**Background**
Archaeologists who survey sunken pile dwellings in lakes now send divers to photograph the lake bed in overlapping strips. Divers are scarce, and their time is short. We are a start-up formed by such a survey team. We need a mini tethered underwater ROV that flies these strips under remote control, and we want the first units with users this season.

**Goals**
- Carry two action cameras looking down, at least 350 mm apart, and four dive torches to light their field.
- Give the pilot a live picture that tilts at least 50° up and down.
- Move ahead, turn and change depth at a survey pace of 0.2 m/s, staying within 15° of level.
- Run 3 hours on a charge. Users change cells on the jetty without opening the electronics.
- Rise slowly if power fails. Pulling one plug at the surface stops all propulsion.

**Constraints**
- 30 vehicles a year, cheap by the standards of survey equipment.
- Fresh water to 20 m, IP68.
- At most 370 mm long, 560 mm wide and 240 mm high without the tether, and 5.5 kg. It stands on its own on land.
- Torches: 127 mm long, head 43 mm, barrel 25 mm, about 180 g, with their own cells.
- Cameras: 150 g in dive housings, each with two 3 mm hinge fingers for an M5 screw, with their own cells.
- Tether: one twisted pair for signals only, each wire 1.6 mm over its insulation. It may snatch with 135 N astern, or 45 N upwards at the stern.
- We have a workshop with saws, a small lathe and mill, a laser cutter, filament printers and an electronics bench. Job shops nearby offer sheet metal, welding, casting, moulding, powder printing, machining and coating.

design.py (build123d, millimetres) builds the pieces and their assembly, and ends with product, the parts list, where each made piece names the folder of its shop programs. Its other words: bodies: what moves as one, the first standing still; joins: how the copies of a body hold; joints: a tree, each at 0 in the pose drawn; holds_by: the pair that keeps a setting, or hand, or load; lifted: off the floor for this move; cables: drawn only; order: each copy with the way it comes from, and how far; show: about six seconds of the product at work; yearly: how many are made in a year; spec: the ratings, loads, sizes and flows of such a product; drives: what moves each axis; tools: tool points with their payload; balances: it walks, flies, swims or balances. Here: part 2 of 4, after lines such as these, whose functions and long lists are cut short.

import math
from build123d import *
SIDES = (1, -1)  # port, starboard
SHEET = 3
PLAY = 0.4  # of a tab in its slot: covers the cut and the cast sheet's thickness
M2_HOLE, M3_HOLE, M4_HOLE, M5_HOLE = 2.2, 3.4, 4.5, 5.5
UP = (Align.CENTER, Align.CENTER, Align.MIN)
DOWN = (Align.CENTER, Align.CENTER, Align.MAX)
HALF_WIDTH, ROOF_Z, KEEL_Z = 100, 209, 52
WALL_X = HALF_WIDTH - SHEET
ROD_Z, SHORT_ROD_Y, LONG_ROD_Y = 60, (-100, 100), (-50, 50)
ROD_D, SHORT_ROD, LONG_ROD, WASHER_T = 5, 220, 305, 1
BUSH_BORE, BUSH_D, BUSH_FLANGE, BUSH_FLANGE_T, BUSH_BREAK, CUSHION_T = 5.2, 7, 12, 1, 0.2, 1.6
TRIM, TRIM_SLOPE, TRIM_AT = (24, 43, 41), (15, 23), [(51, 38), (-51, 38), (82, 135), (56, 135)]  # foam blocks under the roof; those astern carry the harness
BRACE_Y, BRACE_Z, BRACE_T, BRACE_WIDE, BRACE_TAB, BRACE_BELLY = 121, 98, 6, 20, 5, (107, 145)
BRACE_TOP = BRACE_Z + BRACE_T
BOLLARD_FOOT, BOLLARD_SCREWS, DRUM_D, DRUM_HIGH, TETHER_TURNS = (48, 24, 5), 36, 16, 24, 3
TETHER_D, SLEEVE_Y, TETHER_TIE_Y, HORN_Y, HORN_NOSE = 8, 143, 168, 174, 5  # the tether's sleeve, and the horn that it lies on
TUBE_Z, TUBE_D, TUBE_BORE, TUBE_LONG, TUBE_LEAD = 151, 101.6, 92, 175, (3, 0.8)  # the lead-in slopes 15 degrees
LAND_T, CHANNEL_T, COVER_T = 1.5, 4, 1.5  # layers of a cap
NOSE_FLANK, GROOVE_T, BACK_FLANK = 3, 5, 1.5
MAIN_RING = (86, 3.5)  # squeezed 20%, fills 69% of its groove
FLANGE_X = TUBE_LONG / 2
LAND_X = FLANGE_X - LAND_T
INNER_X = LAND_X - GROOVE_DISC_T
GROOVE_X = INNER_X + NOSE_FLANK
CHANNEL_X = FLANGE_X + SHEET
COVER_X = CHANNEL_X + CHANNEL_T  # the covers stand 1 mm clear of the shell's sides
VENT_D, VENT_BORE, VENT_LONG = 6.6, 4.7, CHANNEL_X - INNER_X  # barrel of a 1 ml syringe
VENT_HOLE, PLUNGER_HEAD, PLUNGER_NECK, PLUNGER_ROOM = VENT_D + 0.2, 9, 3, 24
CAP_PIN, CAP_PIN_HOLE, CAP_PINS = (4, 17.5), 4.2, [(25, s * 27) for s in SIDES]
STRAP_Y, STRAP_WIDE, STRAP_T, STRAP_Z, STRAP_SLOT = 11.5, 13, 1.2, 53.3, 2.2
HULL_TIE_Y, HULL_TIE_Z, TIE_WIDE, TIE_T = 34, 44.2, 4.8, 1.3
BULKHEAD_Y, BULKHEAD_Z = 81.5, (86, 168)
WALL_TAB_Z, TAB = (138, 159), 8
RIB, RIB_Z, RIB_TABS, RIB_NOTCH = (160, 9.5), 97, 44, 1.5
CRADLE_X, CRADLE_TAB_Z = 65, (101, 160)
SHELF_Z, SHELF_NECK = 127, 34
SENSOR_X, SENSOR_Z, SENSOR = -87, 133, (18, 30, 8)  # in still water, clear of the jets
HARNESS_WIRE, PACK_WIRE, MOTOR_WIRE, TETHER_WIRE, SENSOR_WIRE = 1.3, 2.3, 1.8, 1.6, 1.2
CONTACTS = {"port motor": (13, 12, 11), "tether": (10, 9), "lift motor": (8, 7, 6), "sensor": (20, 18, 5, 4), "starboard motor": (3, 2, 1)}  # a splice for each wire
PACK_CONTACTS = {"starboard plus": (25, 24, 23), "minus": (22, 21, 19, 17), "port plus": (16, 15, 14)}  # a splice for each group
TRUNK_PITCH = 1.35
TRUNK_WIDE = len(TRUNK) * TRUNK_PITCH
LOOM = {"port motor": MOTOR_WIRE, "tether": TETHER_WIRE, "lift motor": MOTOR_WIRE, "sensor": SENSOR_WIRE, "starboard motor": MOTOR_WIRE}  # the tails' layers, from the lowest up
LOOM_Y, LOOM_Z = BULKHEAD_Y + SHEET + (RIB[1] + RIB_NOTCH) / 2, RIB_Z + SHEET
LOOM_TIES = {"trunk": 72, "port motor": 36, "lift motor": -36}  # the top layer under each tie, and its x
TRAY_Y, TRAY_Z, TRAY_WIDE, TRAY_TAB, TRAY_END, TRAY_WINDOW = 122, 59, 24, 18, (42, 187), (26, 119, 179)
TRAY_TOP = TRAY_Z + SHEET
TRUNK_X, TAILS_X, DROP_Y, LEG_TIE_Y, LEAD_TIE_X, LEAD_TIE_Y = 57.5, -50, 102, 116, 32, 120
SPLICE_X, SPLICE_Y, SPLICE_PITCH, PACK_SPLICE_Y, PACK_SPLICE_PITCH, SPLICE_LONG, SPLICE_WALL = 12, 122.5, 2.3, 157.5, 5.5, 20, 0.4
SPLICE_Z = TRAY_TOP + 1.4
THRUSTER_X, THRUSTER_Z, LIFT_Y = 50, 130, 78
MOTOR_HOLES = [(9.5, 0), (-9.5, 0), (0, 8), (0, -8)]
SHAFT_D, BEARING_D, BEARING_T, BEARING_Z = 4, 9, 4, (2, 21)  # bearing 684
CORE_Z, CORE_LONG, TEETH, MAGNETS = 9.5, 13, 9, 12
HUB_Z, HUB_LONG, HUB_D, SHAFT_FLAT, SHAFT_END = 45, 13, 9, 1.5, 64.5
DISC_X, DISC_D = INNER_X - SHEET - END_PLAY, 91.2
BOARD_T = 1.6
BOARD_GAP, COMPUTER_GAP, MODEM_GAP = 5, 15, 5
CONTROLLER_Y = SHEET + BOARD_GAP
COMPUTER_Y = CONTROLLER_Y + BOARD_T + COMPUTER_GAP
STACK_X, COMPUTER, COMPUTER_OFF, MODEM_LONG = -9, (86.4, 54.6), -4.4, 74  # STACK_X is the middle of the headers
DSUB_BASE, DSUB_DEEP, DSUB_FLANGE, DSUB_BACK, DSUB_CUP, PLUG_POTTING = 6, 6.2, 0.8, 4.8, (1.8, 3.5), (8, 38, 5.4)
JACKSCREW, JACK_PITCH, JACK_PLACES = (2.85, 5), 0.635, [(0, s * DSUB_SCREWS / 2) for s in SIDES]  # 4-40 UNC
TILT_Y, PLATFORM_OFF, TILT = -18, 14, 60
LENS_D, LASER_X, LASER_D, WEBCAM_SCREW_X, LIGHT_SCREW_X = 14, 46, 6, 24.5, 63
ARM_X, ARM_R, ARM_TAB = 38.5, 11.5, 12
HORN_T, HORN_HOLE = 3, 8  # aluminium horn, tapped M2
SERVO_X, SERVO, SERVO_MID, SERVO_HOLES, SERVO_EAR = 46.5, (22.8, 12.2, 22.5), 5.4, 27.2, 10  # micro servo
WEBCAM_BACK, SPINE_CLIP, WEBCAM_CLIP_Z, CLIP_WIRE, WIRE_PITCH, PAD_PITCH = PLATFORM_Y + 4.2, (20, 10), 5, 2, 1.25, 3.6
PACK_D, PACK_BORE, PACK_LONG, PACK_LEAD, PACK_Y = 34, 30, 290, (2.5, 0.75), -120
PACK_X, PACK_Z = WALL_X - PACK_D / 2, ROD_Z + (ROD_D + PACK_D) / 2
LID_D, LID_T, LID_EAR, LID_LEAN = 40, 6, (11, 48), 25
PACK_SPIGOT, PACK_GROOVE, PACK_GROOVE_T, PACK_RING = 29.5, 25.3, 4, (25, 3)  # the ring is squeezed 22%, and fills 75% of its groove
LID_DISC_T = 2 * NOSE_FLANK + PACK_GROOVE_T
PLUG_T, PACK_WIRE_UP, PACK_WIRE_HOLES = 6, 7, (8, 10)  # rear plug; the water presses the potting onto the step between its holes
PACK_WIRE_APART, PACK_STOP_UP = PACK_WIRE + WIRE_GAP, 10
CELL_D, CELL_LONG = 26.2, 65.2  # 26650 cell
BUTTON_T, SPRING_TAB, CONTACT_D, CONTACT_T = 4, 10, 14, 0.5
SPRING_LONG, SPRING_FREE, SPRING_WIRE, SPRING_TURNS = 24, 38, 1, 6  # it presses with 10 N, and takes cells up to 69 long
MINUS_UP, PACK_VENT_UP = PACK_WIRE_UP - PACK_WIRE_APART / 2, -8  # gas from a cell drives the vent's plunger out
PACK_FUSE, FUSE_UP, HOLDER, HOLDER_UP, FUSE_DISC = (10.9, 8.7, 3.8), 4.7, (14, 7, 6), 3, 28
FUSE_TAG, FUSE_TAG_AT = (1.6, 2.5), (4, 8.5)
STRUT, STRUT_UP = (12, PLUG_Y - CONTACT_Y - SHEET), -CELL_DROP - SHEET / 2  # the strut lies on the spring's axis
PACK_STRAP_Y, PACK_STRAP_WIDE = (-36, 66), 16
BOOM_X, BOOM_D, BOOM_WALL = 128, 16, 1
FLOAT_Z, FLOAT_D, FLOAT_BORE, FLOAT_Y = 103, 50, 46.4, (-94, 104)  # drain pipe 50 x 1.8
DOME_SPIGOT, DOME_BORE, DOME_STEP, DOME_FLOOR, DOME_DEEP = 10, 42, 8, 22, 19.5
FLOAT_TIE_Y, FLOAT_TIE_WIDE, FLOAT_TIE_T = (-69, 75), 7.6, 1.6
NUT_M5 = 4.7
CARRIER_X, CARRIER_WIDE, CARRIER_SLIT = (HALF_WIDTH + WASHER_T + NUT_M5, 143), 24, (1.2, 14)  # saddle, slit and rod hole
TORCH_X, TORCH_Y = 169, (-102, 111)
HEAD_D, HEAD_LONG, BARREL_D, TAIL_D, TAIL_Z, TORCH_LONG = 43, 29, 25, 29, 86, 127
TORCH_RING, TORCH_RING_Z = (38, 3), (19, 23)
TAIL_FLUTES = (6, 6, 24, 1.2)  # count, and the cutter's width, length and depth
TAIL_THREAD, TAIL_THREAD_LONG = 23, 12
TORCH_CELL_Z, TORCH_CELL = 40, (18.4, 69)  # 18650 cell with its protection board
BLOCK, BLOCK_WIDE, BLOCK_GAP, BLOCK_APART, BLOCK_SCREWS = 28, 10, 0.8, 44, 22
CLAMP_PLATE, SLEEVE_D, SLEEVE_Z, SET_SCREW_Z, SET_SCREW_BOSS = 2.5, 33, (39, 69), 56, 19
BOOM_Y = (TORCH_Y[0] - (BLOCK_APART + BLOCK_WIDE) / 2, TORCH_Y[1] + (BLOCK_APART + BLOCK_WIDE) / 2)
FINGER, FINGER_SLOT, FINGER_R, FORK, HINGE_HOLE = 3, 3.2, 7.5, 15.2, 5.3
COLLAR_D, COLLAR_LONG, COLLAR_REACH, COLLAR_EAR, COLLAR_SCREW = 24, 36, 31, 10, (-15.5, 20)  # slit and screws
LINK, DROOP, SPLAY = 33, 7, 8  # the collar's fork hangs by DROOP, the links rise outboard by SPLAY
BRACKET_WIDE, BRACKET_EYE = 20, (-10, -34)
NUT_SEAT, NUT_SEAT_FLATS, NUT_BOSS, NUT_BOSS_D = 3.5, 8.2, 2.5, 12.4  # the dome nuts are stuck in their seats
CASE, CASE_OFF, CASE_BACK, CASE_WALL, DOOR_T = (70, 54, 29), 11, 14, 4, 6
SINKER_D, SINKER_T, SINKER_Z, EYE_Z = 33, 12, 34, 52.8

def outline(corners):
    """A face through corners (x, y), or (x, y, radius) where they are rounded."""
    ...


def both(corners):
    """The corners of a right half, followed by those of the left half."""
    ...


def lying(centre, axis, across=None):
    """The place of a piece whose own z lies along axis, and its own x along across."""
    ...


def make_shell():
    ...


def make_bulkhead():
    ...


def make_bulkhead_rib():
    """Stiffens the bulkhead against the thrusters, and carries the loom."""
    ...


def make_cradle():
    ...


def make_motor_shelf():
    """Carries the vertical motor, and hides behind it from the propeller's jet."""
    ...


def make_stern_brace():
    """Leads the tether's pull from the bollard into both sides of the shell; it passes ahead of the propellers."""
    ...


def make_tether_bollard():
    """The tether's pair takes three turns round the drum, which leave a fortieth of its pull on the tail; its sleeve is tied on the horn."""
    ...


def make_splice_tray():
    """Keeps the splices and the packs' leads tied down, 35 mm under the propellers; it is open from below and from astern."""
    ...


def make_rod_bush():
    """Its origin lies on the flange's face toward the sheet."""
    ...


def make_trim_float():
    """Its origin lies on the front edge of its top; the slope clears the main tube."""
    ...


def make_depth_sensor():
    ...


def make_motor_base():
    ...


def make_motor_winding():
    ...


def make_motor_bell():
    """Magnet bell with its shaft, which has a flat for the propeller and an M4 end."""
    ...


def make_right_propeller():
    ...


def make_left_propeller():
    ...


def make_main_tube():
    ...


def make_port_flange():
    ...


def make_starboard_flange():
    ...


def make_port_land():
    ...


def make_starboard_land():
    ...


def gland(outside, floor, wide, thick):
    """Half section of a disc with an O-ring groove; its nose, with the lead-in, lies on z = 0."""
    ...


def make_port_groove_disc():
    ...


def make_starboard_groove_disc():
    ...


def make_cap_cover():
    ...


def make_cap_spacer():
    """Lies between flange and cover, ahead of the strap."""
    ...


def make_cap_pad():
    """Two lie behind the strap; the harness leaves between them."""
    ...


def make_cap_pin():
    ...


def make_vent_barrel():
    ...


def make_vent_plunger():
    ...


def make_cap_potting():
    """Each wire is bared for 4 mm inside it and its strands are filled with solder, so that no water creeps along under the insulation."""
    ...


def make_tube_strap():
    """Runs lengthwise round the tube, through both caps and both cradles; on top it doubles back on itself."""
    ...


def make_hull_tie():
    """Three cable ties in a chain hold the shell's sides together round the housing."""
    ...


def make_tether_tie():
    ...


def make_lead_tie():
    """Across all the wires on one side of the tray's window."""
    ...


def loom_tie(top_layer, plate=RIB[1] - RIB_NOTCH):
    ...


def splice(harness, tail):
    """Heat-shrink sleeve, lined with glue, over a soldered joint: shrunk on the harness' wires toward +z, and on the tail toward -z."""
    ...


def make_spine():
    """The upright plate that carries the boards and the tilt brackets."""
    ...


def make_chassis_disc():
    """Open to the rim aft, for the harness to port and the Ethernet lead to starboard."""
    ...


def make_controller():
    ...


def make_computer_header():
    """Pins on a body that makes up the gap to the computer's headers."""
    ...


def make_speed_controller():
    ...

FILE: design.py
def make_jackscrew():
    with BuildPart() as screw:
        Cylinder(2.3, 2.8, align=UP)
        chamfer(screw.edges().sort_by(Axis.Z)[-1], 0.3)
        with Locations((0, 0, 2.8)):
            Box(5, 0.8, 1, align=DOWN, mode=Mode.SUBTRACT)
        Cylinder(JACKSCREW[0] / 2, JACKSCREW[1], align=DOWN)
    return screw.part


def make_desiccant():
    with BuildPart() as pouch:
        Box(20, 16, 4.5, align=UP)
        fillet(pouch.edges().group_by(Axis.Z)[-1], 3)
    return pouch.part


def spacer(length):
    with BuildPart() as sleeve:
        Cylinder(3, length, align=UP)
        Cylinder(1.6, length, align=UP, mode=Mode.SUBTRACT)
    return sleeve.part


def make_servo():
    """Its origin lies on top of the gear housing, the output along z."""
    with BuildPart() as servo:
        with Locations((SERVO_MID, 0, -4)):
            Box(*SERVO, align=DOWN)
        Cylinder(5.8, 4, align=DOWN)
        with Locations((6.5, 0)):
            Cylinder(2.8, 4, align=DOWN)
        with BuildSketch(Plane.XY.offset(-SERVO_EAR)):
            with Locations((SERVO_MID, 0)):
                RectangleRounded(SERVO_HOLES + 4, SERVO[1], 2.5)
                with GridLocations(SERVO_HOLES, 0, 2, 1):
                    Circle(M2_HOLE / 2, mode=Mode.SUBTRACT)
        extrude(amount=2.5)
        Cylinder(2.45, 6, align=DOWN, mode=Mode.SUBTRACT)
    return servo.part


def make_servo_horn():
    top = SERVO_X - ARM_X - SHEET
    with BuildPart() as horn:
        with BuildSketch(Plane.XY.offset(top - HORN_T)):
            SlotOverall(2 * HORN_HOLE + 5, 5, rotation=90)
            with GridLocations(0, 2 * HORN_HOLE, 1, 2):
                Circle(1, mode=Mode.SUBTRACT)
        extrude(amount=HORN_T)
        with Locations((0, 0, top)):
            Cylinder(3.5, top - 0.3, align=DOWN)
            Cylinder(2.4, top + 5.8, align=DOWN)
    return horn.part


def make_webcam():
    """Its origin lies on the platform's back, the lens along z."""
    with BuildPart() as webcam:
        with Locations((0, 0, -3)):
            Box(56, 20, 1.2, align=DOWN)
            Box(17, 17, 3, align=UP)
            with Locations((-14, 0, -1.2)):
                Box(9, 6, 2.4, align=DOWN)
        Cylinder(LENS_D / 2, 10, align=UP)
        chamfer(webcam.edges().sort_by(Axis.Z)[-1], 1)
        with Locations((0, 0, 8.5)):
            Cone(2, 4.5, 1.5, align=UP, mode=Mode.SUBTRACT)
        with GridLocations(2 * WEBCAM_SCREW_X, 0, 2, 1):
            Cylinder(2.5, 3, align=DOWN)
            Cylinder(1, 4.2, align=DOWN, mode=Mode.SUBTRACT)
    return webcam.part


def make_lead_clip():
    """Stuck on by its back; the wires pass through it along y."""
    with BuildPart() as clip:
        Box(8, 5, 3.4, align=UP)
        fillet(clip.edges().filter_by(Axis.Y).group_by(Axis.Z)[-1], 1)
        with Locations((0, 0, CLIP_WIRE)):
            Box(3 * WIRE_PITCH, 5, 1.2, mode=Mode.SUBTRACT)
    return clip.part


def make_laser():
    with BuildPart() as laser:
        Cylinder(LASER_D / 2, 10, align=DOWN)
        Cylinder(1.2, 1, align=DOWN, mode=Mode.SUBTRACT)
    return laser.part


# ---------------------------------------------------------------- battery tubes

def make_battery_tube():
    inner, outer, (long, lead) = PACK_BORE / 2, PACK_D / 2, PACK_LEAD
    with BuildPart() as tube:
        with BuildSketch(Plane.XZ):
            Polygon((inner, 0), (outer, 0), (outer, PACK_LONG), (inner + lead, PACK_LONG), (inner, PACK_LONG - long), align=None)
        revolve(axis=Axis.Z)
    return tube.part


def make_lid_flange():
    with BuildPart() as flange:
        with BuildSketch():
            Circle(LID_D / 2)
            RectangleRounded(*LID_EAR, 1.5)
            with GridLocations(0, LID_EAR[1], 1, 2):  # the grip's legs
                Rectangle(SHEET + PLAY, 10, mode=Mode.SUBTRACT)
        extrude(amount=LID_T)
    return flange.part


def make_lid_grip():
    half = LID_EAR[1] / 2
    with BuildPart() as grip:
        with BuildSketch():
            add(outline(both([(half - 5, 0), (half - 5, -LID_T), (half, -LID_T), (half, 4, 2), (half - 12, 7, 6)])))
        extrude(amount=SHEET)
    return grip.part


def make_lid_groove_disc():
    with BuildPart() as disc:
        with BuildSketch(Plane.XZ):
            add(gland(PACK_SPIGOT, PACK_GROOVE, PACK_GROOVE_T, LID_DISC_T))
        revolve(axis=Axis.Z)
    return disc.part


def make_contact_disc():
    """Carries the spring contact; both leads pass its notch."""
    with BuildPart() as disc:
        with BuildSketch():
            Circle(PACK_SPIGOT / 2)
            with Locations((0, PACK_BORE / 2)):
                SlotOverall(24, 4, rotation=90, mode=Mode.SUBTRACT)
        extrude(amount=SHEET)
    return disc.part


def make_contact_strut():
    with BuildPart() as strut:
        with BuildSketch():
            Rectangle(*STRUT, align=(Align.CENTER, Align.MIN))
        extrude(amount=SHEET)
    return strut.part


def make_battery_plug():
    with BuildPart() as plug:
        with BuildSketch():
            Circle((PACK_BORE - 0.3) / 2)
            with Locations((0, PACK_WIRE_UP)):
                Circle(PACK_WIRE_HOLES[0] / 2, mode=Mode.SUBTRACT)
            with Locations((0, PACK_VENT_UP)):
                Circle(VENT_HOLE / 2, mode=Mode.SUBTRACT)
        extrude(amount=PLUG_T)
    return plug.part


def make_battery_end():
    """Its tab points outboard, into the shell."""
    with BuildPart() as end:
        with BuildSketch():
            Circle(PACK_D / 2)
            Rectangle(PACK_D / 2, PACK_STOP_UP + TAB / 2, align=Align.MIN)
            with Locations((PACK_D / 2, PACK_STOP_UP)):
                RectangleRounded(2 * SHEET, TAB, 1)
            with Locations((0, PACK_WIRE_UP)):
                Circle(PACK_WIRE_HOLES[1] / 2, mode=Mode.SUBTRACT)
            with Locations((0, PACK_VENT_UP)):
                Circle(VENT_HOLE / 2, mode=Mode.SUBTRACT)
        extrude(amount=SHEET)
    return end.part


def make_battery_potting():
    """Both leads are bared and filled with solder inside it, as in the main cap."""
    with BuildPart() as potting:
        Cylinder(PACK_WIRE_HOLES[1] / 2, SHEET, align=UP)
        Cylinder(PACK_WIRE_HOLES[0] / 2, SHEET + PLUG_T, align=UP)
        with GridLocations(0, PACK_WIRE_APART, 1, 2):
            Cylinder(PACK_WIRE / 2 + 0.02, SHEET + PLUG_T, align=UP, mode=Mode.SUBTRACT)
    return potting.part


def make_fuse_disc():
    """Backs the button, and holds the fuse where fingers reach it once the lid is off."""
    with BuildPart() as disc:
        with BuildSketch():
            Circle(FUSE_DISC / 2)
            with Locations((0, HOLDER_UP)):
                Rectangle(HOLDER[0] + PLAY / 2, FUSE_DISC, align=(Align.CENTER, Align.MIN), mode=Mode.SUBTRACT)
            with Locations((0, HOLDER_UP + HOLDER[1])):
                Rectangle(FUSE_DISC, FUSE_DISC, align=(Align.CENTER, Align.MIN), mode=Mode.SUBTRACT)
        extrude(amount=HOLDER[2])
    return disc.part


def make_fuse_holder():
    """Its origin lies on the tube's axis; the button is soldered to one tag, the plus lead to the other."""
    with BuildPart() as holder:
        with Locations((0, HOLDER_UP, HOLDER[2] / 2)):
            Box(*HOLDER, align=(Align.CENTER, Align.MIN, Align.CENTER))
        with Locations((0, FUSE_UP, HOLDER[2] / 2)):
            Box(*[size - 0.04 for size in PACK_FUSE], align=(Align.CENTER, Align.MIN, Align.CENTER), mode=Mode.SUBTRACT)
        with Locations([(s * FUSE_TAG_AT[0], FUSE_TAG_AT[1]) for s in SIDES]):
            Cylinder(FUSE_TAG[0] / 2, FUSE_TAG[1], align=DOWN)
    return holder.part


def make_pack_fuse():
    with BuildPart() as fuse:
        Box(*PACK_FUSE, align=(Align.CENTER, Align.MIN, Align.CENTER))
        fillet(fuse.edges().filter_by(Axis.Z).group_by(Axis.Y)[-1], 0.8)
    return fuse.part


def make_cell():
    with BuildPart() as cell:
        Cylinder(CELL_D / 2, CELL_LONG - 1, align=UP)
        fillet(cell.edges().filter_by(GeomType.CIRCLE), 1)
        Cylinder(5, CELL_LONG, align=UP)
    return cell.part


def make_button_contact():
    eye = math.hypot(*FUSE_TAG_AT)
    with BuildPart() as button:
        with BuildSketch():
            Circle(CONTACT_D / 2)
            RectangleRounded(4, eye + 2, 1.5, align=(Align.CENTER, Align.MIN))  # solder tab
            with Locations((0, eye)):
                Circle(FUSE_TAG[0] / 2 + 0.05, mode=Mode.SUBTRACT)
        extrude(amount=CONTACT_T)
        Cylinder(4, BUTTON_T, align=UP)
    return button.part


def make_spring_contact():
    """A coil between two plates; a copper braid inside it carries the current from plate to plate."""
    rise = SPRING_LONG - 2 * CONTACT_T - SPRING_WIRE / 2
    with BuildPart() as spring:
        with BuildLine() as coil:
            Helix(rise / SPRING_TURNS, rise, (CONTACT_D - SPRING_WIRE) / 2 - 0.2, (0, 0, CONTACT_T + SPRING_WIRE / 4))
        with BuildSketch(Plane(coil.line @ 0, z_dir=coil.line % 0)):
            Circle(SPRING_WIRE / 2)
        sweep(is_frenet=True)
        with Locations((0, 0, 0), (0, 0, SPRING_LONG - CONTACT_T)):
            Cylinder(CONTACT_D / 2, CONTACT_T, align=UP)
        Box(4, SPRING_TAB, CONTACT_T, align=(Align.CENTER, Align.MIN, Align.MIN))  # solder tab
    return spring.part


def make_battery_strap():
    """Round the tube, out through a slot in the shell and back round its keel; its x points outboard and its y up."""
    radius, wall, keel = PACK_D / 2, WALL_X - PACK_X, KEEL_Z - PACK_Z
    leaves = math.atan2(keel, wall) - math.acos(radius / math.hypot(wall, keel))
    with BuildSketch() as inside:
        Circle(radius)
        Polygon((0, radius), (radius * math.cos(leaves), radius * math.sin(leaves)), (wall, keel), (wall + SHEET, keel), (wall + SHEET, radius), align=None)
    with BuildPart() as strap:
        with BuildSketch():
            add(inside.sketch)
            offset(amount=STRAP_T)
            add(inside.sketch, mode=Mode.SUBTRACT)
        extrude(amount=PACK_STRAP_WIDE / 2, both=True)
    return strap.part


def make_sinker():
    rim = SINKER_D / 2
    with BuildPart() as sinker:
        with BuildSketch(Plane.XZ):
            add(outline([(0, -SINKER_T / 4), (4.5, -SINKER_T / 4, 1), (7, -SINKER_T / 2, 2), (rim, -SINKER_T / 2, 5.8), (rim, SINKER_T / 2, 5.8), (7, SINKER_T / 2, 2),
                         (4.5, SINKER_T / 4, 1), (0, SINKER_T / 4)]))
        revolve(axis=Axis.Z)
        with Locations((0, EYE_Z - SINKER_Z)):
            Torus(3.2, 0.7)
    return sinker.part


def make_sinker_tie():
    """Round the front rod and through the sinker's eye; the rod lies along x."""
    low = EYE_Z + 2.2 - ROD_Z
    with BuildPart() as tie:
        with BuildSketch(Plane.YZ):
            for grown, mode in ((1, Mode.ADD), (0, Mode.SUBTRACT)):
                with Locations((0, (low + ROD_D / 2) / 2)):
                    SlotOverall(ROD_D / 2 - low + 2 * grown, ROD_D + 2 * grown, rotation=90, mode=mode)
        extrude(amount=1.25, both=True)
        with BuildSketch(Plane.XZ):
            with Locations((1, ROD_D / 2 + 2)):
                RectangleRounded(6, 3.4, 0.8)
            with BuildLine():
                ThreePointArc((2, ROD_D / 2 + 2), (22, 16), (44, 18))
                offset(amount=0.9, kind=Kind.ARC)
            make_face()
        extrude(amount=1.25, both=True)
    return tie.part


# ---------------------------------------------------------------- floats, booms and torches

def make_float_pipe():
    with BuildPart() as pipe:
        Cylinder(FLOAT_D / 2, FLOAT_Y[1] - FLOAT_Y[0], align=UP)
        Cylinder(FLOAT_BORE / 2, FLOAT_Y[1] - FLOAT_Y[0], align=UP, mode=Mode.SUBTRACT)
    return pipe.part


DOME_FIT = FLOAT_BORE - 0.3


def make_float_dome():
    rim, spigot, bore = FLOAT_D / 2, DOME_FIT / 2, DOME_BORE / 2
    with BuildPart() as dome:
        with BuildSketch(Plane.XZ):
            with BuildLine():
                Polyline((0, rim), (0, DOME_DEEP), (DOME_FLOOR / 2, DOME_DEEP), (bore, DOME_STEP), (bore, -DOME_SPIGOT),
                         (spigot - 1, -DOME_SPIGOT), (spigot, 1 - DOME_SPIGOT), (spigot, 0), (rim, 0))
                CenterArc((0, 0), rim, 0, 90)
            make_face()
        revolve(axis=Axis.Z)
    return dome.part


def tie_head():
    """The head of a float's tie, with the neck that tapers into its strap; its x points away from the float."""
    with BuildPart() as head:
        Box(6.4, 9, FLOAT_TIE_WIDE + 3)
        fillet(head.edges().filter_by(Axis.X), 1.2)
        with BuildSketch():
            Polygon((-3.2, -4), (-4.6, -12), (-4.2, -12), (1, -4), align=None)
        extrude(amount=FLOAT_TIE_WIDE / 2 - 0.4, both=True)
    return head.part


def float_tie(lean):
    """Round the float and the boom, whose axis is the origin; the tail leans inboard."""
    rise = FLOAT_Z - ROD_Z
    slant = math.asin((FLOAT_D - BOOM_D) / 2 / rise)
    with BuildPart() as tie:
        with BuildSketch():
            for grown, mode in ((FLOAT_TIE_T, Mode.ADD), (0, Mode.SUBTRACT)):
                small, large = BOOM_D / 2 + grown, FLOAT_D / 2 + grown
                Circle(small, mode=mode)
                with Locations((0, rise)):
                    Circle(large, mode=mode)
                add(outline(both([(small * math.cos(slant), -small * math.sin(slant)), (large * math.cos(slant), rise - large * math.sin(slant))])), mode=mode)
        extrude(amount=FLOAT_TIE_WIDE / 2, both=True)
        head = Pos(0, rise) * Rot(0, 0, 130) * Pos(FLOAT_D / 2 + 3.6, 0)
        with Locations(head):
            add(tie_head())
        with BuildSketch(head * Rot(0, 0, lean - 40) * Plane.XZ.location):
            with Locations((20, 0)):
                SlotOverall(42, FLOAT_TIE_WIDE)
        extrude(amount=FLOAT_TIE_T / 2, both=True)
    return tie.part


def make_front_tie():
    return float_tie(18)


def make_rear_tie():
    return float_tie(4)


def make_carrier():
    """Saddles the float, and clamps the boom as the cross rod's nuts draw its slit shut; its origin lies on the boom's axis."""
    inboard, outboard = (x - BOOM_X for x in CARRIER_X)
    with BuildPart() as carrier:
        with BuildSketch():
            add(outline([(inboard, -8, 2), (-12, -16, 10), (outboard, -16, 10), (outboard, 7, 2), (24, 13, 3), (24, 28, 2), (inboard, 28, 2)]))
            with Locations((0, FLOAT_Z - ROD_Z)):
                Circle(FLOAT_D / 2, mode=Mode.SUBTRACT)
            Circle(BOOM_D / 2, mode=Mode.SUBTRACT)
        extrude(amount=CARRIER_WIDE)
        chamfer(carrier.edges().filter_by(GeomType.CIRCLE).filter_by(lambda e: e.is_closed), 0.6)
        with BuildSketch():
            with Locations((0, CARRIER_SLIT[1])):
                RectangleRounded(CARRIER_SLIT[0], 2 * BOOM_D, 0.5, align=(Align.CENTER, Align.MAX))
        extrude(amount=CARRIER_WIDE, mode=Mode.SUBTRACT)
        with Locations(Plane.YZ * Pos(0, CARRIER_WIDE / 2)):
            Cylinder(M5_HOLE / 2, 60, mode=Mode.SUBTRACT)
    return carrier.part


def make_boom():
    with BuildPart() as boom:
        with BuildSketch(Plane.XZ.offset(-BOOM_Y[1])):
            Circle(BOOM_D / 2)
            Circle(BOOM_D / 2 - BOOM_WALL, mode=Mode.SUBTRACT)
        extrude(amount=BOOM_Y[1] - BOOM_Y[0])
        with Locations([Pos(0, y) * Rot(0, 90, 0) for y in LONG_ROD_Y]):
            Cylinder(M5_HOLE / 2, 2 * BOOM_D, mode=Mode.SUBTRACT)
    return boom.part


def make_half_block():
    with BuildPart() as half:
        with BuildSketch():
            add(outline([(BLOCK_GAP / 2, -BLOCK / 2), (BLOCK / 2, -BLOCK / 2, 0.8), (BLOCK / 2, BLOCK / 2, 0.8), (BLOCK_GAP / 2, BLOCK / 2)]))
            Circle(BOOM_D / 2, mode=Mode.SUBTRACT)
        extrude(amount=BLOCK_WIDE / 2, both=True)
        with Locations([Pos(0, s * BLOCK_SCREWS / 2) * Rot(0, 90, 0) for s in SIDES]):
            Cylinder(M3_HOLE / 2, 2 * BLOCK, mode=Mode.SUBTRACT)
    return half.part


PLATE_X = BOOM_X + BLOCK / 2 - TORCH_X


def make_torch_clamp():
    """Sleeve for a torch on the z axis, with its plate toward -x and its thumbscrew toward -y."""
    low, high = SLEEVE_Z
    bore, rim = BARREL_D / 2 + 0.3, SLEEVE_D / 2
    with BuildPart() as clamp:
        with BuildSketch(Plane.XZ):
            add(outline([(0, low), (rim - 2.5, low), (rim, low + 4, 8), (rim, high, 2.5), (0, high)]))
        revolve(axis=Axis.Z)
        with BuildSketch(Plane.YZ.offset(PLATE_X)):
            with Locations((0, ROD_Z)):
                RectangleRounded(BLOCK_APART + BLOCK_WIDE, BLOCK, 1)
                with GridLocations(BLOCK_APART, BLOCK_SCREWS, 2, 2):
                    Circle(M3_HOLE / 2, mode=Mode.SUBTRACT)
        extrude(amount=CLAMP_PLATE)
        with BuildSketch(Plane.YZ.offset(PLATE_X)):
            with Locations((0, ROD_Z - 3)):
                RectangleRounded(22, 20, 2)
        extrude(amount=-PLATE_X)
        with BuildSketch(Plane.XZ):
            with Locations((0, SET_SCREW_Z)):
                Circle(8)
        extrude(amount=SET_SCREW_BOSS)
        with Locations(Pos(0, 0, SET_SCREW_Z) * Rot(90, 0, 0)):  # for the M5 insert
            Cylinder(3, SET_SCREW_BOSS, align=UP, mode=Mode.SUBTRACT)
        with Locations((0, BARREL_D / 2 - bore, low)):  # the screw presses the barrel against the far side of the bore
            Cylinder(bore, high - low, align=UP, mode=Mode.SUBTRACT)
            Cone(bore + 0.5, bore, 0.5, align=UP, mode=Mode.SUBTRACT)
    return clamp.part


def make_mirrored_torch_clamp():
    with BuildPart() as clamp:
        add(mirror(make_torch_clamp(), Plane.YZ, mode=Mode.PRIVATE))
    return clamp.part


SET_SCREW_LONG = 8


def make_torch_screw():
    with BuildPart() as screw:
        Cylinder(6.5, 9, align=UP)
        chamfer(screw.edges().filter_by(GeomType.CIRCLE), 0.8)
        with PolarLocations(6.8, 16):
            Cylinder(0.7, 9, align=UP, mode=Mode.SUBTRACT)
        with Locations((0, 0, 9)):
            Box(1.4, 14, 1.6, align=DOWN, mode=Mode.SUBTRACT)
        Cylinder(2.5, SET_SCREW_LONG, align=DOWN)
    return screw.part


def make_torch_body():
    head, barrel, end = HEAD_D / 2, BARREL_D / 2, TAIL_Z + TAIL_THREAD_LONG
    with BuildPart() as body:
        with BuildSketch(Plane.XZ):
            Polygon((17, 0), (head - 0.8, 0), (head, 0.8), (head, HEAD_LONG), (barrel, SLEEVE_Z[0] - 1), (barrel, TAIL_Z), (TAIL_THREAD / 2, TAIL_Z), (TAIL_THREAD / 2, end),
                    (9.4, end), (9.4, TORCH_CELL_Z), (0, TORCH_CELL_Z), (0, 35), (11, 35), (17, 28), (17, 8), (18, 8), (18, 2), (17, 2), align=None)
            for z in TORCH_RING_Z:
                with Locations((TORCH_RING[0] / 2, z)):
                    Rectangle(4, TORCH_RING[1] + 0.2, align=(Align.MIN, Align.CENTER), mode=Mode.SUBTRACT)
        revolve(axis=Axis.Z)
    return body.part


def make_torch_window():
    with BuildPart() as window:
        with Locations((0, 0, 2)):
            Cylinder(18, 4, align=UP)
    return window.part


def make_torch_reflector():
    with BuildPart() as reflector:
        with BuildSketch(Plane.XZ):
            with BuildLine():
                Polyline((16, 6), (18, 6), (18, 8), (16.8, 8), (9, 24), (0, 24), (0, 20), (2, 20.5), (2.5, 22), (5, 22))
                ThreePointArc((5, 22), (11.5, 15), (16, 6))
            make_face()
        revolve(axis=Axis.Z)
    return reflector.part


def make_torch_tail():
    rim, shoulder, contact = TAIL_D / 2, TORCH_LONG - 10, TORCH_CELL_Z + TORCH_CELL[1]
    count, wide, long, deep = TAIL_FLUTES
    with BuildPart() as flute:
        with BuildSketch(Plane.XZ):
            SlotOverall(long, wide, rotation=90)
            split(bisect_by=Plane.YZ)
        revolve(axis=Axis.Z)
    with BuildPart() as tail:
        with BuildSketch(Plane.XZ):
            add(outline([(TAIL_THREAD / 2, TAIL_Z), (rim - 1, TAIL_Z), (rim, TAIL_Z + 1), (rim, shoulder), (rim - 0.5, shoulder), (rim - 2.5, shoulder + 5, 12), (rim - 7, TORCH_LONG, 3),
                         (0, TORCH_LONG), (0, contact), (4, contact), (4, contact + 4), (TAIL_THREAD / 2, contact + 4)]))
        revolve(axis=Axis.Z)
        with Locations((0, 0, (TAIL_Z + shoulder) / 2 + 2)):  # grip flutes
            with PolarLocations(rim + wide / 2 - deep, count, 30):
                add(flute.part, mode=Mode.SUBTRACT)
        with BuildSketch(Plane.XZ.rotated((0, 0, 30))):  # lanyard eye
            with Locations((0, TORCH_LONG - 5)):
                SlotOverall(8, 5)
        extrude(amount=rim, both=True, mode=Mode.SUBTRACT)
        with BuildSketch(Plane.YZ.rotated((0, 0, 30))):  # and a flat at each of its mouths
            for s in SIDES:
                Polygon(*[(s * rim, shoulder + 0.5), (s * rim, TORCH_LONG), (s * (rim - 10), TORCH_LONG), (s * (rim - 4), shoulder + 0.5)][::s], align=None)
        extrude(amount=rim, both=True, mode=Mode.SUBTRACT)
    return tail.part


# ---------------------------------------------------------------- side cameras

def finger_slots(reach):
    """The two slots of a three-finger fork, seen along the fingers' faces; the hinge's axis is y."""
    with BuildSketch() as slots:
        with GridLocations(0, 2 * FINGER, 1, 2):
            Rectangle(2 * reach, FINGER_SLOT)
    return slots.sketch


def finger_bevels():
    """Lead-in round the noses of two fingers that point to +x on a hinge along z. Printed fingers fill their slots: the prongs spring to take them."""
    with BuildPart() as bevels:
        with BuildSketch(Plane.YZ.rotated((0, 0, 180))):
            for z in (FINGER, -FINGER):
                for s in SIDES:
                    face = z + s * FINGER_SLOT / 2
                    Polygon(*[(FINGER_R - 1.2, face), (FINGER_R + 0.3, face), (FINGER_R + 0.3, face - s * 0.5)][::-s], align=None)
        revolve(axis=Axis.Z, revolution_arc=180)
    return bevels.part


def nut_seat(face):
    """The hexagon for a dome nut, sunk into a face whose z points out."""
    with BuildPart() as seat:
        with BuildSketch(face):
            RegularPolygon(NUT_SEAT_FLATS / 2, 6, major_radius=False)
        extrude(amount=-NUT_SEAT)
    return seat.part


def make_boom_collar():
    """Slit collar on the boom, which lies along y; its fork points to +x."""
    rim = COLLAR_D / 2
    with BuildPart() as collar:
        with BuildSketch(Plane.XZ):
            Circle(rim)
            with Locations((COLLAR_SCREW[0], 0)):
                RectangleRounded(9, COLLAR_EAR, 1.5)
        extrude(amount=COLLAR_LONG / 2, both=True)
        with BuildSketch():
            Polygon((0, -COLLAR_LONG / 2), (rim - 2, -COLLAR_LONG / 2), (COLLAR_REACH - 10, -FORK / 2), (COLLAR_REACH, -FORK / 2),
                    (COLLAR_REACH, FORK / 2), (COLLAR_REACH - 10, FORK / 2), (rim - 2, COLLAR_LONG / 2), (0, COLLAR_LONG / 2), align=None)
        extrude(amount=FINGER_R, both=True)
        with Locations(Pos(COLLAR_REACH, 0) * Rot(90, 0, 0)):
            Cylinder(FINGER_R, FORK)
            Cylinder(NUT_BOSS_D / 2, FORK / 2 + NUT_BOSS, align=UP)
            Cylinder(HINGE_HOLE / 2, FORK, mode=Mode.SUBTRACT)
        add(nut_seat(Plane.XZ.offset(FORK / 2 + NUT_BOSS) * Pos(COLLAR_REACH, 0)), mode=Mode.SUBTRACT)
        extrude(Pos(COLLAR_REACH, 0) * finger_slots(FINGER_R + 1), FINGER_R, both=True, mode=Mode.SUBTRACT)
        with BuildSketch(Plane.XZ):
            Circle(BOOM_D / 2)
            Rectangle(2 * rim, 1.6, align=(Align.MAX, Align.CENTER))
        extrude(amount=COLLAR_LONG / 2, both=True, mode=Mode.SUBTRACT)
        with Locations([(COLLAR_SCREW[0], s * COLLAR_SCREW[1] / 2) for s in SIDES]):
            Cylinder(M3_HOLE / 2, COLLAR_EAR, mode=Mode.SUBTRACT)
    return collar.part


def make_link():
    """Two fingers on a hinge along y at the origin, three on a hinge along z at the far end."""
    with BuildPart() as link:
        with BuildSketch(Plane.XZ):
            Circle(FINGER_R)
            Rectangle(LINK / 2, 2 * FINGER_R, align=(Align.MIN, Align.CENTER))
            Circle(HINGE_HOLE / 2, mode=Mode.SUBTRACT)
        extrude(amount=FINGER + FINGER_SLOT / 2, both=True)
        Box(2 * FINGER_R + 2, 2 * FINGER - FINGER_SLOT, 2 * FINGER_R, mode=Mode.SUBTRACT)
        add(finger_bevels(), rotation=(90, 0, 180), mode=Mode.SUBTRACT)
        with BuildSketch():
            with Locations((LINK, 0)):
                Circle(FINGER_R)
                Rectangle(LINK - FINGER_R - 4, 2 * FINGER_R, align=(Align.MAX, Align.CENTER))
                Circle(HINGE_HOLE / 2, mode=Mode.SUBTRACT)
        extrude(amount=FORK / 2, both=True)
        extrude(Plane.XZ * Pos(LINK, 0) * finger_slots(FINGER_R + 1), FINGER_R, both=True, mode=Mode.SUBTRACT)
        with Locations((LINK, 0, -FORK / 2)):
            Cylinder(NUT_BOSS_D / 2, NUT_BOSS, align=DOWN)
        add(nut_seat(lying((LINK, 0, -FORK / 2 - NUT_BOSS), (0, 0, -1))), mode=Mode.SUBTRACT)
    return link.part

def make_camera_bracket():
    """Curved arm with two fingers at the origin and a fork for the camera below; both hinges lie along z."""
    ex, ey = BRACKET_EYE
    with BuildPart() as bracket:
        with BuildSketch():
            add(outline([(-11, 2, 1.5), (-27, -7, 14), (-39, -24, 12), (-29, ey - FINGER_R, 10), (ex, ey - FINGER_R), (ex, ey + FINGER_R), (-21, ey + FINGER_R, 3), (-22, -18, 4), (-9, -10)]))
            with Locations(BRACKET_EYE):
                Circle(FINGER_R)
        extrude(amount=BRACKET_WIDE / 2, both=True)
        chamfer([edge for face in bracket.faces().filter_by(Plane.XY) for edge in face.edges()], 0.8)
        with Locations([lying((0, 0, s * (FINGER + FINGER_SLOT / 2)), (0, 0, s)) for s in SIDES]):  # the arm tapers into its fingers
            Cone(FINGER_R, 22, BRACKET_WIDE / 2 - FINGER - FINGER_SLOT / 2, align=UP, mode=Mode.SUBTRACT)
        with BuildSketch():
            Circle(FINGER_R)
            Polygon((-2, FINGER_R - 0.3), (-13, 0.8), (-9, -10), (0, -FINGER_R), align=None)
        extrude(amount=FINGER + FINGER_SLOT / 2, both=True)
        Cylinder(FINGER_R + 2, 2 * FINGER - FINGER_SLOT, mode=Mode.SUBTRACT)
        add(finger_bevels(), mode=Mode.SUBTRACT)
        with Locations([(ex, ey, s * FINGER) for s in SIDES]):
            Cylinder(CASE_OFF + 1, FINGER_SLOT, mode=Mode.SUBTRACT)
        with Locations((0, 0), BRACKET_EYE):
            Cylinder(HINGE_HOLE / 2, BRACKET_WIDE, mode=Mode.SUBTRACT)
        add([nut_seat(lying((ex, ey, s * BRACKET_WIDE / 2), (0, 0, s))) for s in SIDES], mode=Mode.SUBTRACT)  # the nut may sit on either side
    return bracket.part


SHORT_SHANK, LONG_SHANK, KNOB_R, KNOB_HIGH = 19.5, 21.5, 10.5, 11


def thumbscrew(length, shank, waist):
    neck = length - KNOB_HIGH
    with BuildPart() as screw:
        with BuildSketch(Plane.XY.offset(neck)) as knob:
            Circle(KNOB_R)
            with PolarLocations(KNOB_R + 8, 3, 60):  # hollow flanks between three lobes
                Circle(11, mode=Mode.SUBTRACT)
            fillet(knob.vertices(), 2.5)
        extrude(amount=KNOB_HIGH)
        fillet(screw.edges().group_by(Axis.Z)[-1], 1.2)
        with BuildSketch(Plane.XZ):
            add(outline([(0, 0), (5.5, 0), (5.5, 3), (waist, 6), (waist, neck - 5), (7, neck), (0, neck)]))
        revolve(axis=Axis.Z)
        with Locations((0, 0, length)):
            Cylinder(4.5, 5, align=DOWN, mode=Mode.SUBTRACT)
        Cylinder(2.5, shank, align=DOWN)
    return screw.part


def make_short_thumbscrew():
    return thumbscrew(28, SHORT_SHANK, 4.5)


def make_long_thumbscrew():
    return thumbscrew(43, LONG_SHANK, 5.5)


CASE_Y = CASE_OFF + CASE[1] / 2
LENS_X, LATCH_WIDE = 13, 48
DOOR_PIN, LATCH_PIN = (CASE_OFF - 1.5, CASE_BACK - 4), (CASE_OFF + CASE[1] + 1.5, -4)
BUTTON_AT = (CASE[0] / 2 - 1, CASE_OFF + 14, 0)


def make_camera_case():
    """Dive housing, lens down; its hinge lies along x at the origin."""
    floor = CASE_BACK - CASE[2]
    with BuildPart() as case:
        with BuildSketch(Plane.XY.offset(floor)):
            with Locations((0, CASE_Y)):
                RectangleRounded(CASE[0] - 2, CASE[1] - 2, 6)
        extrude(amount=CASE[2] - DOOR_T)
        fillet(case.edges().group_by(Axis.Z)[0], 3)
        with BuildSketch(Plane.XY.offset(floor)):
            with Locations((LENS_X, CASE_Y + 6)):
                RectangleRounded(29, 29, 5)
        extrude(amount=-6)
        with BuildSketch(Plane.YZ):
            Circle(FINGER_R)
            Rectangle(CASE_OFF + 2, 2 * FINGER_R, align=(Align.MIN, Align.CENTER))
            Circle(HINGE_HOLE / 2, mode=Mode.SUBTRACT)
        extrude(amount=1.5 * FINGER, both=True)
        Box(FINGER, 2 * FINGER_R + 3, 2 * FINGER_R, mode=Mode.SUBTRACT)
        with BuildSketch(*[Plane.YZ.offset(s * (LATCH_WIDE / 2 + 1.1)) for s in SIDES]):  # lugs for the door's and the latch's pins
            add(outline([(CASE_OFF - 3.2, 3), (CASE_OFF + 2, 3), (CASE_OFF + 2, 7.9), (CASE_OFF - 0.1, 7.9), (CASE_OFF - 0.1, 12, 1), (CASE_OFF - 3.2, 12, 1)]))
            with Locations(LATCH_PIN):
                RectangleRounded(6, 5, 1)
            with Locations(DOOR_PIN, LATCH_PIN):
                Circle(0.8, mode=Mode.SUBTRACT)
        extrude(amount=1, both=True)
        with BuildSketch(*[Plane.YZ.offset(s * (LATCH_WIDE / 2 - 6)) for s in SIDES]):  # a rib runs from each lug along under the door's knuckle
            with Locations((CASE_OFF, 5)):
                RectangleRounded(4.5, 3, 1)
        extrude(amount=6.5, both=True)
        with Locations(lying(BUTTON_AT, (1, 0, 0))):
            Cylinder(2.98, CASE_WALL, align=DOWN, mode=Mode.SUBTRACT)
        with BuildSketch(Plane.XY.offset(floor + CASE_WALL)):
            with Locations((0, CASE_Y)):
                RectangleRounded(CASE[0] - 2 - 2 * CASE_WALL, CASE[1] - 2 - 2 * CASE_WALL, 3)
        extrude(amount=CASE[2], mode=Mode.SUBTRACT)
        with Locations((LENS_X, CASE_Y + 6, floor - 4)):
            Cylinder(11.5, 4 + CASE_WALL, align=UP, mode=Mode.SUBTRACT)
    return case.part


def make_camera_door():
    with BuildPart() as door:
        with BuildSketch(Plane.XY.offset(CASE_BACK - DOOR_T)):
            with Locations((0, CASE_Y)):
                RectangleRounded(*CASE[:2], 7)
        extrude(amount=DOOR_T)
        fillet(door.edges().group_by(Axis.Z)[-1], 2)
        with BuildSketch(Plane.XY.offset(CASE_BACK - DOOR_T + 2)):  # seam round the rim, over the gasket
            with Locations((0, CASE_Y)):
                RectangleRounded(CASE[0] + 2, CASE[1] + 2, 8)
                RectangleRounded(CASE[0] - 1.2, CASE[1] - 1.2, 6.4, mode=Mode.SUBTRACT)
        extrude(amount=0.8, mode=Mode.SUBTRACT)
        with BuildSketch(Plane.XY.offset(CASE_BACK - 1), Plane.XY.offset(CASE_BACK - DOOR_T - 0.5)):
            with Locations((0, CASE_Y)):
                RectangleRounded(CASE[0] - 2 - 2 * CASE_WALL, CASE[1] - 2 - 2 * CASE_WALL, 3)
        extrude(amount=3, mode=Mode.SUBTRACT)
        with Locations([lying((s * LATCH_WIDE / 2, *DOOR_PIN), outboard(s)) for s in SIDES]):  # hinge knuckles and pins
            Cylinder(2, 13, align=DOWN)
            Cylinder(0.8, 2, align=UP)
    return door.part


def make_action_camera():
    floor = CASE_BACK - CASE[2] + CASE_WALL
    with BuildPart() as camera:
        with BuildSketch(Plane.XY.offset(floor)):
            with Locations((0, CASE_Y)):
                RectangleRounded(59.6, 43.6, 3)
        extrude(amount=21)
        with Locations((LENS_X, CASE_Y + 6, floor)):
            Cylinder(11, 6, align=DOWN)
    return camera.part


def make_case_latch():
    back = CASE_OFF + CASE[1]
    with BuildPart() as latch:
        with BuildSketch(Plane.YZ):
            add(outline([(back - 1, -7), (back + 4, -7, 2), (back + 4, CASE_BACK + 2.5, 2), (back - 3, CASE_BACK + 2.5, 1), (back - 3, CASE_BACK), (back, CASE_BACK),
                         (back, CASE_BACK - DOOR_T), (back - 1, CASE_BACK - DOOR_T)]))
        extrude(amount=LATCH_WIDE / 2, both=True)
        with Locations(lying((0, *LATCH_PIN), (1, 0, 0))):
            Cylinder(0.8, LATCH_WIDE + 4)
    return latch.part


def make_case_button():
    with BuildPart() as button:
        Cylinder(4.5, 1.5, align=UP)
        Cylinder(3, 5, align=UP)
        Cylinder(3, CASE_WALL, align=DOWN)
        fillet(button.edges().sort_by(Axis.Z)[-1], 1)
    return button.part


# ---------------------------------------------------------------- standard parts

def pan_screw(d, length):
    head, high = {2: (4, 1.6), 3: (5.6, 2.4)}[d]
    with BuildPart() as screw:
        Cylinder(head / 2, high, align=UP)
        fillet(screw.edges().sort_by(Axis.Z)[-1], high / 2)
        with Locations((0, 0, high)):
            with PolarLocations(0, 2, angular_range=180):
                Box(d, d / 5, high / 2, align=DOWN, mode=Mode.SUBTRACT)
        Cylinder(d / 2, length, align=DOWN)
    return screw.part


def cap_screw(d, length):
    """ISO 4762."""
    head, key = {2: (3.8, 1.5), 3: (5.5, 2.5), 4: (7, 3)}[d]
    with BuildPart() as screw:
        Cylinder(head / 2, d, align=UP)
        chamfer(screw.edges().sort_by(Axis.Z)[-1], d / 10)
        with BuildSketch(Plane.XY.offset(d)):
            RegularPolygon(key / 2, 6, major_radius=False)
        extrude(amount=-d / 2, mode=Mode.SUBTRACT)
        Cylinder(d / 2, length, align=DOWN)
    return screw.part


def nut(d, flats, high, collar=0):
    with BuildPart() as hexagon:
        with BuildSketch():
            RegularPolygon(flats / 2, 6, major_radius=False)
        extrude(amount=high)
        if collar:
            Cylinder(flats / 2 - 0.25, collar, align=UP)
        Cylinder(d / 2, max(high, collar), align=UP, mode=Mode.SUBTRACT)
    return hexagon.part


def make_dome_nut():
    with BuildPart() as dome:
        with BuildSketch():
            RegularPolygon(4, 6, major_radius=False)
        extrude(amount=4)
        Cylinder(3.8, 10, align=UP)
        fillet(dome.edges().sort_by(Axis.Z)[-1], 3.6)
        Cylinder(2.5, 6, align=UP, mode=Mode.SUBTRACT)
    return dome.part


def ring(bore, outside, high, align=UP):
    with BuildPart() as part:
        Cylinder(outside / 2, high, align=align)
        Cylinder(bore / 2, high, align=align, mode=Mode.SUBTRACT)
    return part.part


def o_ring(bore, cord):
    with BuildPart() as part:
        Torus((bore + cord) / 2, cord / 2)
    return part.part


def rod(d, length, align=DOWN):
    with BuildPart() as part:
        Cylinder(d / 2, length, align=align)
        chamfer(part.edges().filter_by(GeomType.CIRCLE), 0.5)
    return part.part


def make_snap_ring():
    with BuildPart() as clip:
        with BuildSketch():
            Circle(3.5)
            Circle(1.6, mode=Mode.SUBTRACT)
            Polygon((0, -1.3), (4, -1.8), (4, 1.8), (0, 1.3), align=None, mode=Mode.SUBTRACT)
        extrude(amount=0.6)
    return clip.part


# ---------------------------------------------------------------- places

AFT, FORE, ZENITH, NADIR = (0, 1, 0), (0, -1, 0), (0, 0, 1), (0, 0, -1)


def outboard(s):
    return (s, 0, 0)


def in_cap(s, x):
    """A cap layer whose inner face lies x from the middle."""
    return lying((s * x, 0, TUBE_Z), outboard(s))


def upright(y, x=0, z=0):
    """A plate along the tube with its back at y."""
    return lying((x, y, TUBE_Z + z), FORE)


def stacked(y, x=0, z=0):
    """A board behind the spine with its underside at y."""
    return lying((x, y, TUBE_Z + z), AFT)


def on_tilt_axis(x):
    return lying((x, TILT_Y, TUBE_Z), (1, 0, 0))


def in_pack(s, y, lean=0, up=0):
    """A piece on a battery tube's axis with its back at y."""
    return lying((s * PACK_X, y, PACK_Z + up), FORE) * Rot(0, 0, s * lean)


def grid(sizes):
    return [(a * sizes[0] / 2, b * sizes[1] / 2) for a in SIDES for b in SIDES]


MOTORS = [lying((s * THRUSTER_X, BULKHEAD_Y + SHEET, THRUSTER_Z), AFT, (-s, 0, 0)) for s in SIDES] + [Pos(0, LIFT_Y, SHELF_Z + SHEET) * Rot(0, 0, 90)]
TORCHES = [(s, y, end) for s in SIDES for y, end in zip(TORCH_Y, (-1, 1))]
TORCH_PLACES = [Pos(s * TORCH_X, y) for s, y, _ in TORCHES]
BLOCKS = [(s, y + k * BLOCK_APART / 2) for s, y, _ in TORCHES for k in (-1, 1)]
RODS = [(s, y) for y in SHORT_ROD_Y + LONG_ROD_Y for s in SIDES]
SERVO_PLACE = lying((SERVO_X, TILT_Y, TUBE_Z), (-1, 0, 0))
VENTS = [in_cap(s, CHANNEL_X) for s in SIDES] + [lying((s * PACK_X, PACK_Y + PACK_LONG + SHEET, PACK_Z + PACK_VENT_UP), AFT) for s in SIDES]
BOARD_BACK = CONTROLLER_Y + BOARD_T
COMPUTER_PLACE = stacked(COMPUTER_Y, STACK_X)
PLUG_FACE = BOARD_BACK + DSUB_BASE + DSUB_DEEP
BOLLARD_HOLES = [Pos(s * BOLLARD_SCREWS / 2, BRACE_Y) for s in SIDES]
SINGLES = [pin for pins in CONTACTS.values() for pin in pins]
SPLICE_KINDS = {"Motor": [pin for name, pins in CONTACTS.items() if "motor" in name for pin in pins], "Tether": CONTACTS["tether"], "Sensor": CONTACTS["sensor"],
                "Pack": [PACK_CONTACTS[f"{side} plus"][0] for side in ("port", "starboard")], "Minus": PACK_CONTACTS["minus"][:1]}


def aside(name, k):
    """How far tail k of a layer lies from the middle of the loom."""
    return ((len(CONTACTS[name]) - 1) / 2 - k) * LOOM[name]


def spliced_with(pin):
    return next((pins for pins in PACK_CONTACTS.values() if pin in pins), (pin,))


def splice_at(pin):
    """The splices lie across the tray, the thin ones staggered and the packs' behind them."""
    if pin in SINGLES:
        k = SINGLES.index(pin)
        return Vector(SPLICE_X if k % 2 else -SPLICE_X, SPLICE_Y + k * SPLICE_PITCH, SPLICE_Z)
    return Vector(SPLICE_X, PACK_SPLICE_Y + list(PACK_CONTACTS.values()).index(spliced_with(pin)) * PACK_SPLICE_PITCH, SPLICE_Z)


def splices(kind):
    return [lying(splice_at(pin), (1, 0, 0)) for pin in SPLICE_KINDS[kind]]


def on_rib(top_layer):
    return lying((LOOM_TIES[top_layer], LOOM_Y, LOOM_Z), (1, 0, 0))


def rod_seat(y):
    """Where the washer under a rod's lock nut bears."""
    return CARRIER_X[1] if y in LONG_ROD_Y else HALF_WIDTH


def on_boom(s):
    return Pos(s * BOOM_X, 0, ROD_Z) * Rot(0, s * DROOP, 0)


def arm(s):
    """Frame of a camera arm: at the collar's hinge, raised outboard by the splay, axes otherwise as the vehicle's."""
    return on_boom(s) * Pos(s * COLLAR_REACH, 0) * Rot(0, -s * (DROOP + SPLAY), 0)


def arm_hinges(s):
    """The four hinges of a camera arm, each with its z toward the thumbscrew, the width that it clamps and the height of its nut's boss."""
    ex, ey = BRACKET_EYE
    return [(on_boom(s) * lying((s * COLLAR_REACH, 0, 0), AFT), FORK, NUT_BOSS), (arm(s) * Pos(s * LINK, 0), FORK, NUT_BOSS),
            (arm(s) * lying((s * LINK, -LINK, 0), outboard(s)), FORK, NUT_BOSS), (arm(s) * lying((s * LINK, ex - LINK, ey), outboard(s)), BRACKET_WIDE, 0)]


def in_case(s):
    return arm(s) * Pos(s * LINK, BRACKET_EYE[0] - LINK, BRACKET_EYE[1])


def way(place, axis=(0, 0, 1)):
    """The direction of a place's own axis."""
    return [round(v, 5) for v in (place * Pos(axis)).position - place.position]


if __name__ == "__main__":
    cradle, base, winding, bell, right_prop = make_cradle(), make_motor_base(), make_motor_winding(), make_motor_bell(), make_right_propeller()
    outer_ring, inner_ring, snap_ring, m4_lock = ring(6.7, BEARING_D, BEARING_T), ring(SHAFT_D, 5.6, BEARING_T), make_snap_ring(), nut(4, 7, 3.2, 5)
    m2_nut, m3_nut, m3_lock, m5_nut, m5_lock, m5_washer = nut(2, 4, 1.6), nut(3, 5.5, 2.4), nut(3, 5.5, 2.4, 4), nut(5, 8, NUT_M5), nut(5, 8, NUT_M5, 6.2), ring(5.3, 10, WASHER_T)
    m2x6, m2x8, m3x14, m3x30, m3x35 = pan_screw(2, 6), pan_screw(2, 8), pan_screw(3, 14), pan_screw(3, 30), pan_screw(3, 35)
    horn_screw, m3x8, m3x16, m4x20, m4_washer = cap_screw(2, 6), cap_screw(3, 8), cap_screw(3, 16), cap_screw(4, 20), ring(4.3, 9, 0.8)
    cap_pin, contact_disc, strut, fuse, header, lead_tie = make_cap_pin(), make_contact_disc(), make_contact_strut(), make_pack_fuse(), make_computer_header(), make_lead_tie()
    motor_splice, tether_splice, sensor_splice = (splice(HARNESS_WIRE, d) for d in (MOTOR_WIRE, TETHER_WIRE, SENSOR_WIRE))
    pack_splice, minus_splice = (splice(HARNESS_WIRE + math.sqrt(2) * TRUNK_PITCH, leads * PACK_WIRE) for leads in (1, 2))
    cover, cap_spacer, pad, main_ring, barrel, plunger = make_cap_cover(), make_cap_spacer(), make_cap_pad(), o_ring(*MAIN_RING), make_vent_barrel(), make_vent_plunger()
    disc, esc, laser, board_spacer, computer_spacer, modem_spacer = make_chassis_disc(), make_speed_controller(), make_laser(), spacer(BOARD_GAP), spacer(COMPUTER_GAP), spacer(MODEM_GAP)
    pack, lid, grip, groove, pack_ring = make_battery_tube(), make_lid_flange(), make_lid_grip(), make_lid_groove_disc(), o_ring(*PACK_RING)
    plug, end, potting, cell, button, spring = make_battery_plug(), make_battery_end(), make_battery_potting(), make_cell(), make_button_contact(), make_spring_contact()
    strap, short_rod, long_rod, carrier, boom = make_battery_strap(), rod(ROD_D, SHORT_ROD), rod(ROD_D, LONG_ROD), make_carrier(), make_boom()
    pipe, dome, front_tie, rear_tie, half_block = make_float_pipe(), make_float_dome(), make_front_tie(), make_rear_tie(), make_half_block()
    clamp, mirrored_clamp, insert, torch_screw = make_torch_clamp(), make_mirrored_torch_clamp(), ring(5, 6, 6, DOWN), make_torch_screw()
    torch, window, reflector, tail, torch_ring, torch_cell = make_torch_body(), make_torch_window(), make_torch_reflector(), make_torch_tail(), o_ring(*TORCH_RING), rod(*TORCH_CELL, UP)
    collar, link, bracket, short_thumb, long_thumb, dome_nut = make_boom_collar(), make_link(), make_camera_bracket(), make_short_thumbscrew(), make_long_thumbscrew(), make_dome_nut()
    case, door, camera, latch, case_button = make_camera_case(), make_camera_door(), make_action_camera(), make_case_latch(), make_case_button()
    bush, cushion, fuse_disc, holder, jackscrew = make_rod_bush(), ring(BUSH_D, BUSH_FLANGE, CUSHION_T), make_fuse_disc(), make_fuse_holder(), make_jackscrew()
    clip, foam, flip = make_lead_clip(), make_trim_float(), Rot(180, 0, 0)
    assembly = Compound(children=[
        Pos() * make_shell(),  # Shell-1
        lying((0, BULKHEAD_Y + SHEET, 0), FORE) * make_bulkhead(),  # Bulkhead-1
        Pos(0, BULKHEAD_Y + SHEET, RIB_Z) * make_bulkhead_rib(),  # Bulkhead rib-1
        *[lying((s * CRADLE_X - SHEET / 2, 0, 0), (1, 0, 0)) * cradle for s in SIDES],  # Cradle
        Pos(0, LIFT_Y, SHELF_Z) * make_motor_shelf(),  # Motor shelf-1
        *[Pos(x, y, ROOF_Z - SHEET) * foam for x, y in TRIM_AT],  # Trim float
        Pos(0, 0, BRACE_Z) * make_stern_brace(),  # Stern brace-1
        Pos(0, BRACE_Y, BRACE_TOP) * make_tether_bollard(),  # Tether bollard-1
        *[hole * Pos(0, 0, BRACE_Z) * flip * m4_washer for hole in BOLLARD_HOLES],  # Bollard washer
        *[hole * Pos(0, 0, BRACE_Z - 0.8) * flip * m4x20 for hole in BOLLARD_HOLES],  # Bollard screw
        *[hole * Pos(0, 0, BRACE_TOP + BOLLARD_FOOT[2]) * m4_lock for hole in BOLLARD_HOLES],  # Bollard nut
        lying((SENSOR_X, BULKHEAD_Y, SENSOR_Z), FORE) * make_depth_sensor(),  # Depth sensor-1
        lying((0, TETHER_TIE_Y, THRUSTER_Z - TETHER_D / 2), FORE) * make_tether_tie(),  # Tether tie-1
        Pos(0, 0, TRAY_Z) * make_splice_tray(),  # Splice tray-1
        *[lying((s * LEAD_TIE_X, (LEAD_TIE_Y + TRAY_END[1]) / 2, TRAY_TOP), (1, 0, 0)) * lead_tie for s in SIDES],  # Lead tie
        lying((TRUNK_X, LEG_TIE_Y, TRAY_TOP), FORE) * loom_tie("trunk", TRUNK_WIDE),  # Port tray tie-1
        lying((TAILS_X, LEG_TIE_Y, TRAY_TOP), FORE) * loom_tie("starboard motor", TRUNK_WIDE),  # Starboard tray tie-1
        on_rib("trunk") * loom_tie("trunk"),  # Port loom tie-1
        on_rib("port motor") * loom_tie("port motor"),  # Middle loom tie-1
        on_rib("lift motor") * loom_tie("lift motor"),  # Starboard loom tie-1
        *[place * pack_splice for place in splices("Pack")],  # Pack splice
        *[place * minus_splice for place in splices("Minus")],  # Minus splice
        *[place * motor_splice for place in splices("Motor")],  # Motor splice
        *[place * tether_splice for place in splices("Tether")],  # Tether splice
        *[place * sensor_splice for place in splices("Sensor")],  # Sensor splice
        *[m * base for m in MOTORS],  # Motor base
        *[m * Pos(0, 0, CORE_Z) * winding for m in MOTORS],  # Motor winding
        *[m * bell for m in MOTORS],  # Motor bell
        *[m * Pos(0, 0, z) * outer_ring for m in MOTORS for z in BEARING_Z],  # Bearing outer ring
        *[m * Pos(0, 0, z) * inner_ring for m in MOTORS for z in BEARING_Z],  # Bearing inner ring
        *[m * Pos(0, 0, BEARING_Z[0] - 0.6) * Rot(0, 0, 45) * snap_ring for m in MOTORS],  # Snap ring
        *[m * Pos(x, y, -SHEET) * flip * m3x8 for m in MOTORS for x, y in MOTOR_HOLES],  # Motor screw
        MOTORS[0] * Pos(0, 0, HUB_Z) * make_left_propeller(),  # Left propeller-1
        *[m * Pos(0, 0, HUB_Z) * right_prop for m in MOTORS[1:]],  # Right propeller
        *[m * Pos(0, 0, HUB_Z + HUB_LONG) * m4_lock for m in MOTORS],  # Propeller nut
        lying((-FLANGE_X, 0, TUBE_Z), (1, 0, 0)) * make_main_tube(),  # Main tube-1
        in_cap(1, FLANGE_X) * make_port_flange(),  # Port flange-1
        in_cap(1, LAND_X) * make_port_land(),  # Port land-1
        in_cap(1, INNER_X) * make_port_groove_disc(),  # Port groove disc-1
        in_cap(-1, FLANGE_X) * make_starboard_flange(),  # Starboard flange-1
        in_cap(-1, LAND_X) * make_starboard_land(),  # Starboard land-1
        in_cap(-1, INNER_X) * make_starboard_groove_disc(),  # Starboard groove disc-1
        *[in_cap(s, CHANNEL_X) * cap_spacer for s in SIDES],  # Cap spacer
        *[in_cap(s, CHANNEL_X) * turn * pad for s in SIDES for turn in (Pos(), Pos(0, 0, CHANNEL_T) * flip)],  # Cap pad
        *[in_cap(s, COVER_X) * cover for s in SIDES],  # Cap cover
        *[in_cap(s, GROOVE_X + GROOVE_T / 2) * main_ring for s in SIDES],  # Main O-ring
        *[vent * Pos(0, 0, -VENT_LONG) * barrel for vent in VENTS],  # Vent barrel
        *[vent * plunger for vent in VENTS],  # Vent plunger
        *[in_cap(s, INNER_X) * Pos(at) * cap_pin for s in SIDES for at in CAP_PINS],  # Cap pin
        in_cap(1, INNER_X) * make_cap_potting(),  # Cap potting-1
        upright(STRAP_Y) * make_tube_strap(),  # Tube strap-1
        upright(HULL_TIE_Y) * make_hull_tie(),  # Hull tie-1
        upright(SHEET) * make_spine(),  # Spine-1
        *[in_cap(s, DISC_X) * disc for s in SIDES],  # Chassis disc
        upright(0, -56) * make_desiccant(),  # Desiccant-1
        stacked(CONTROLLER_Y) * make_controller(),  # Controller-1
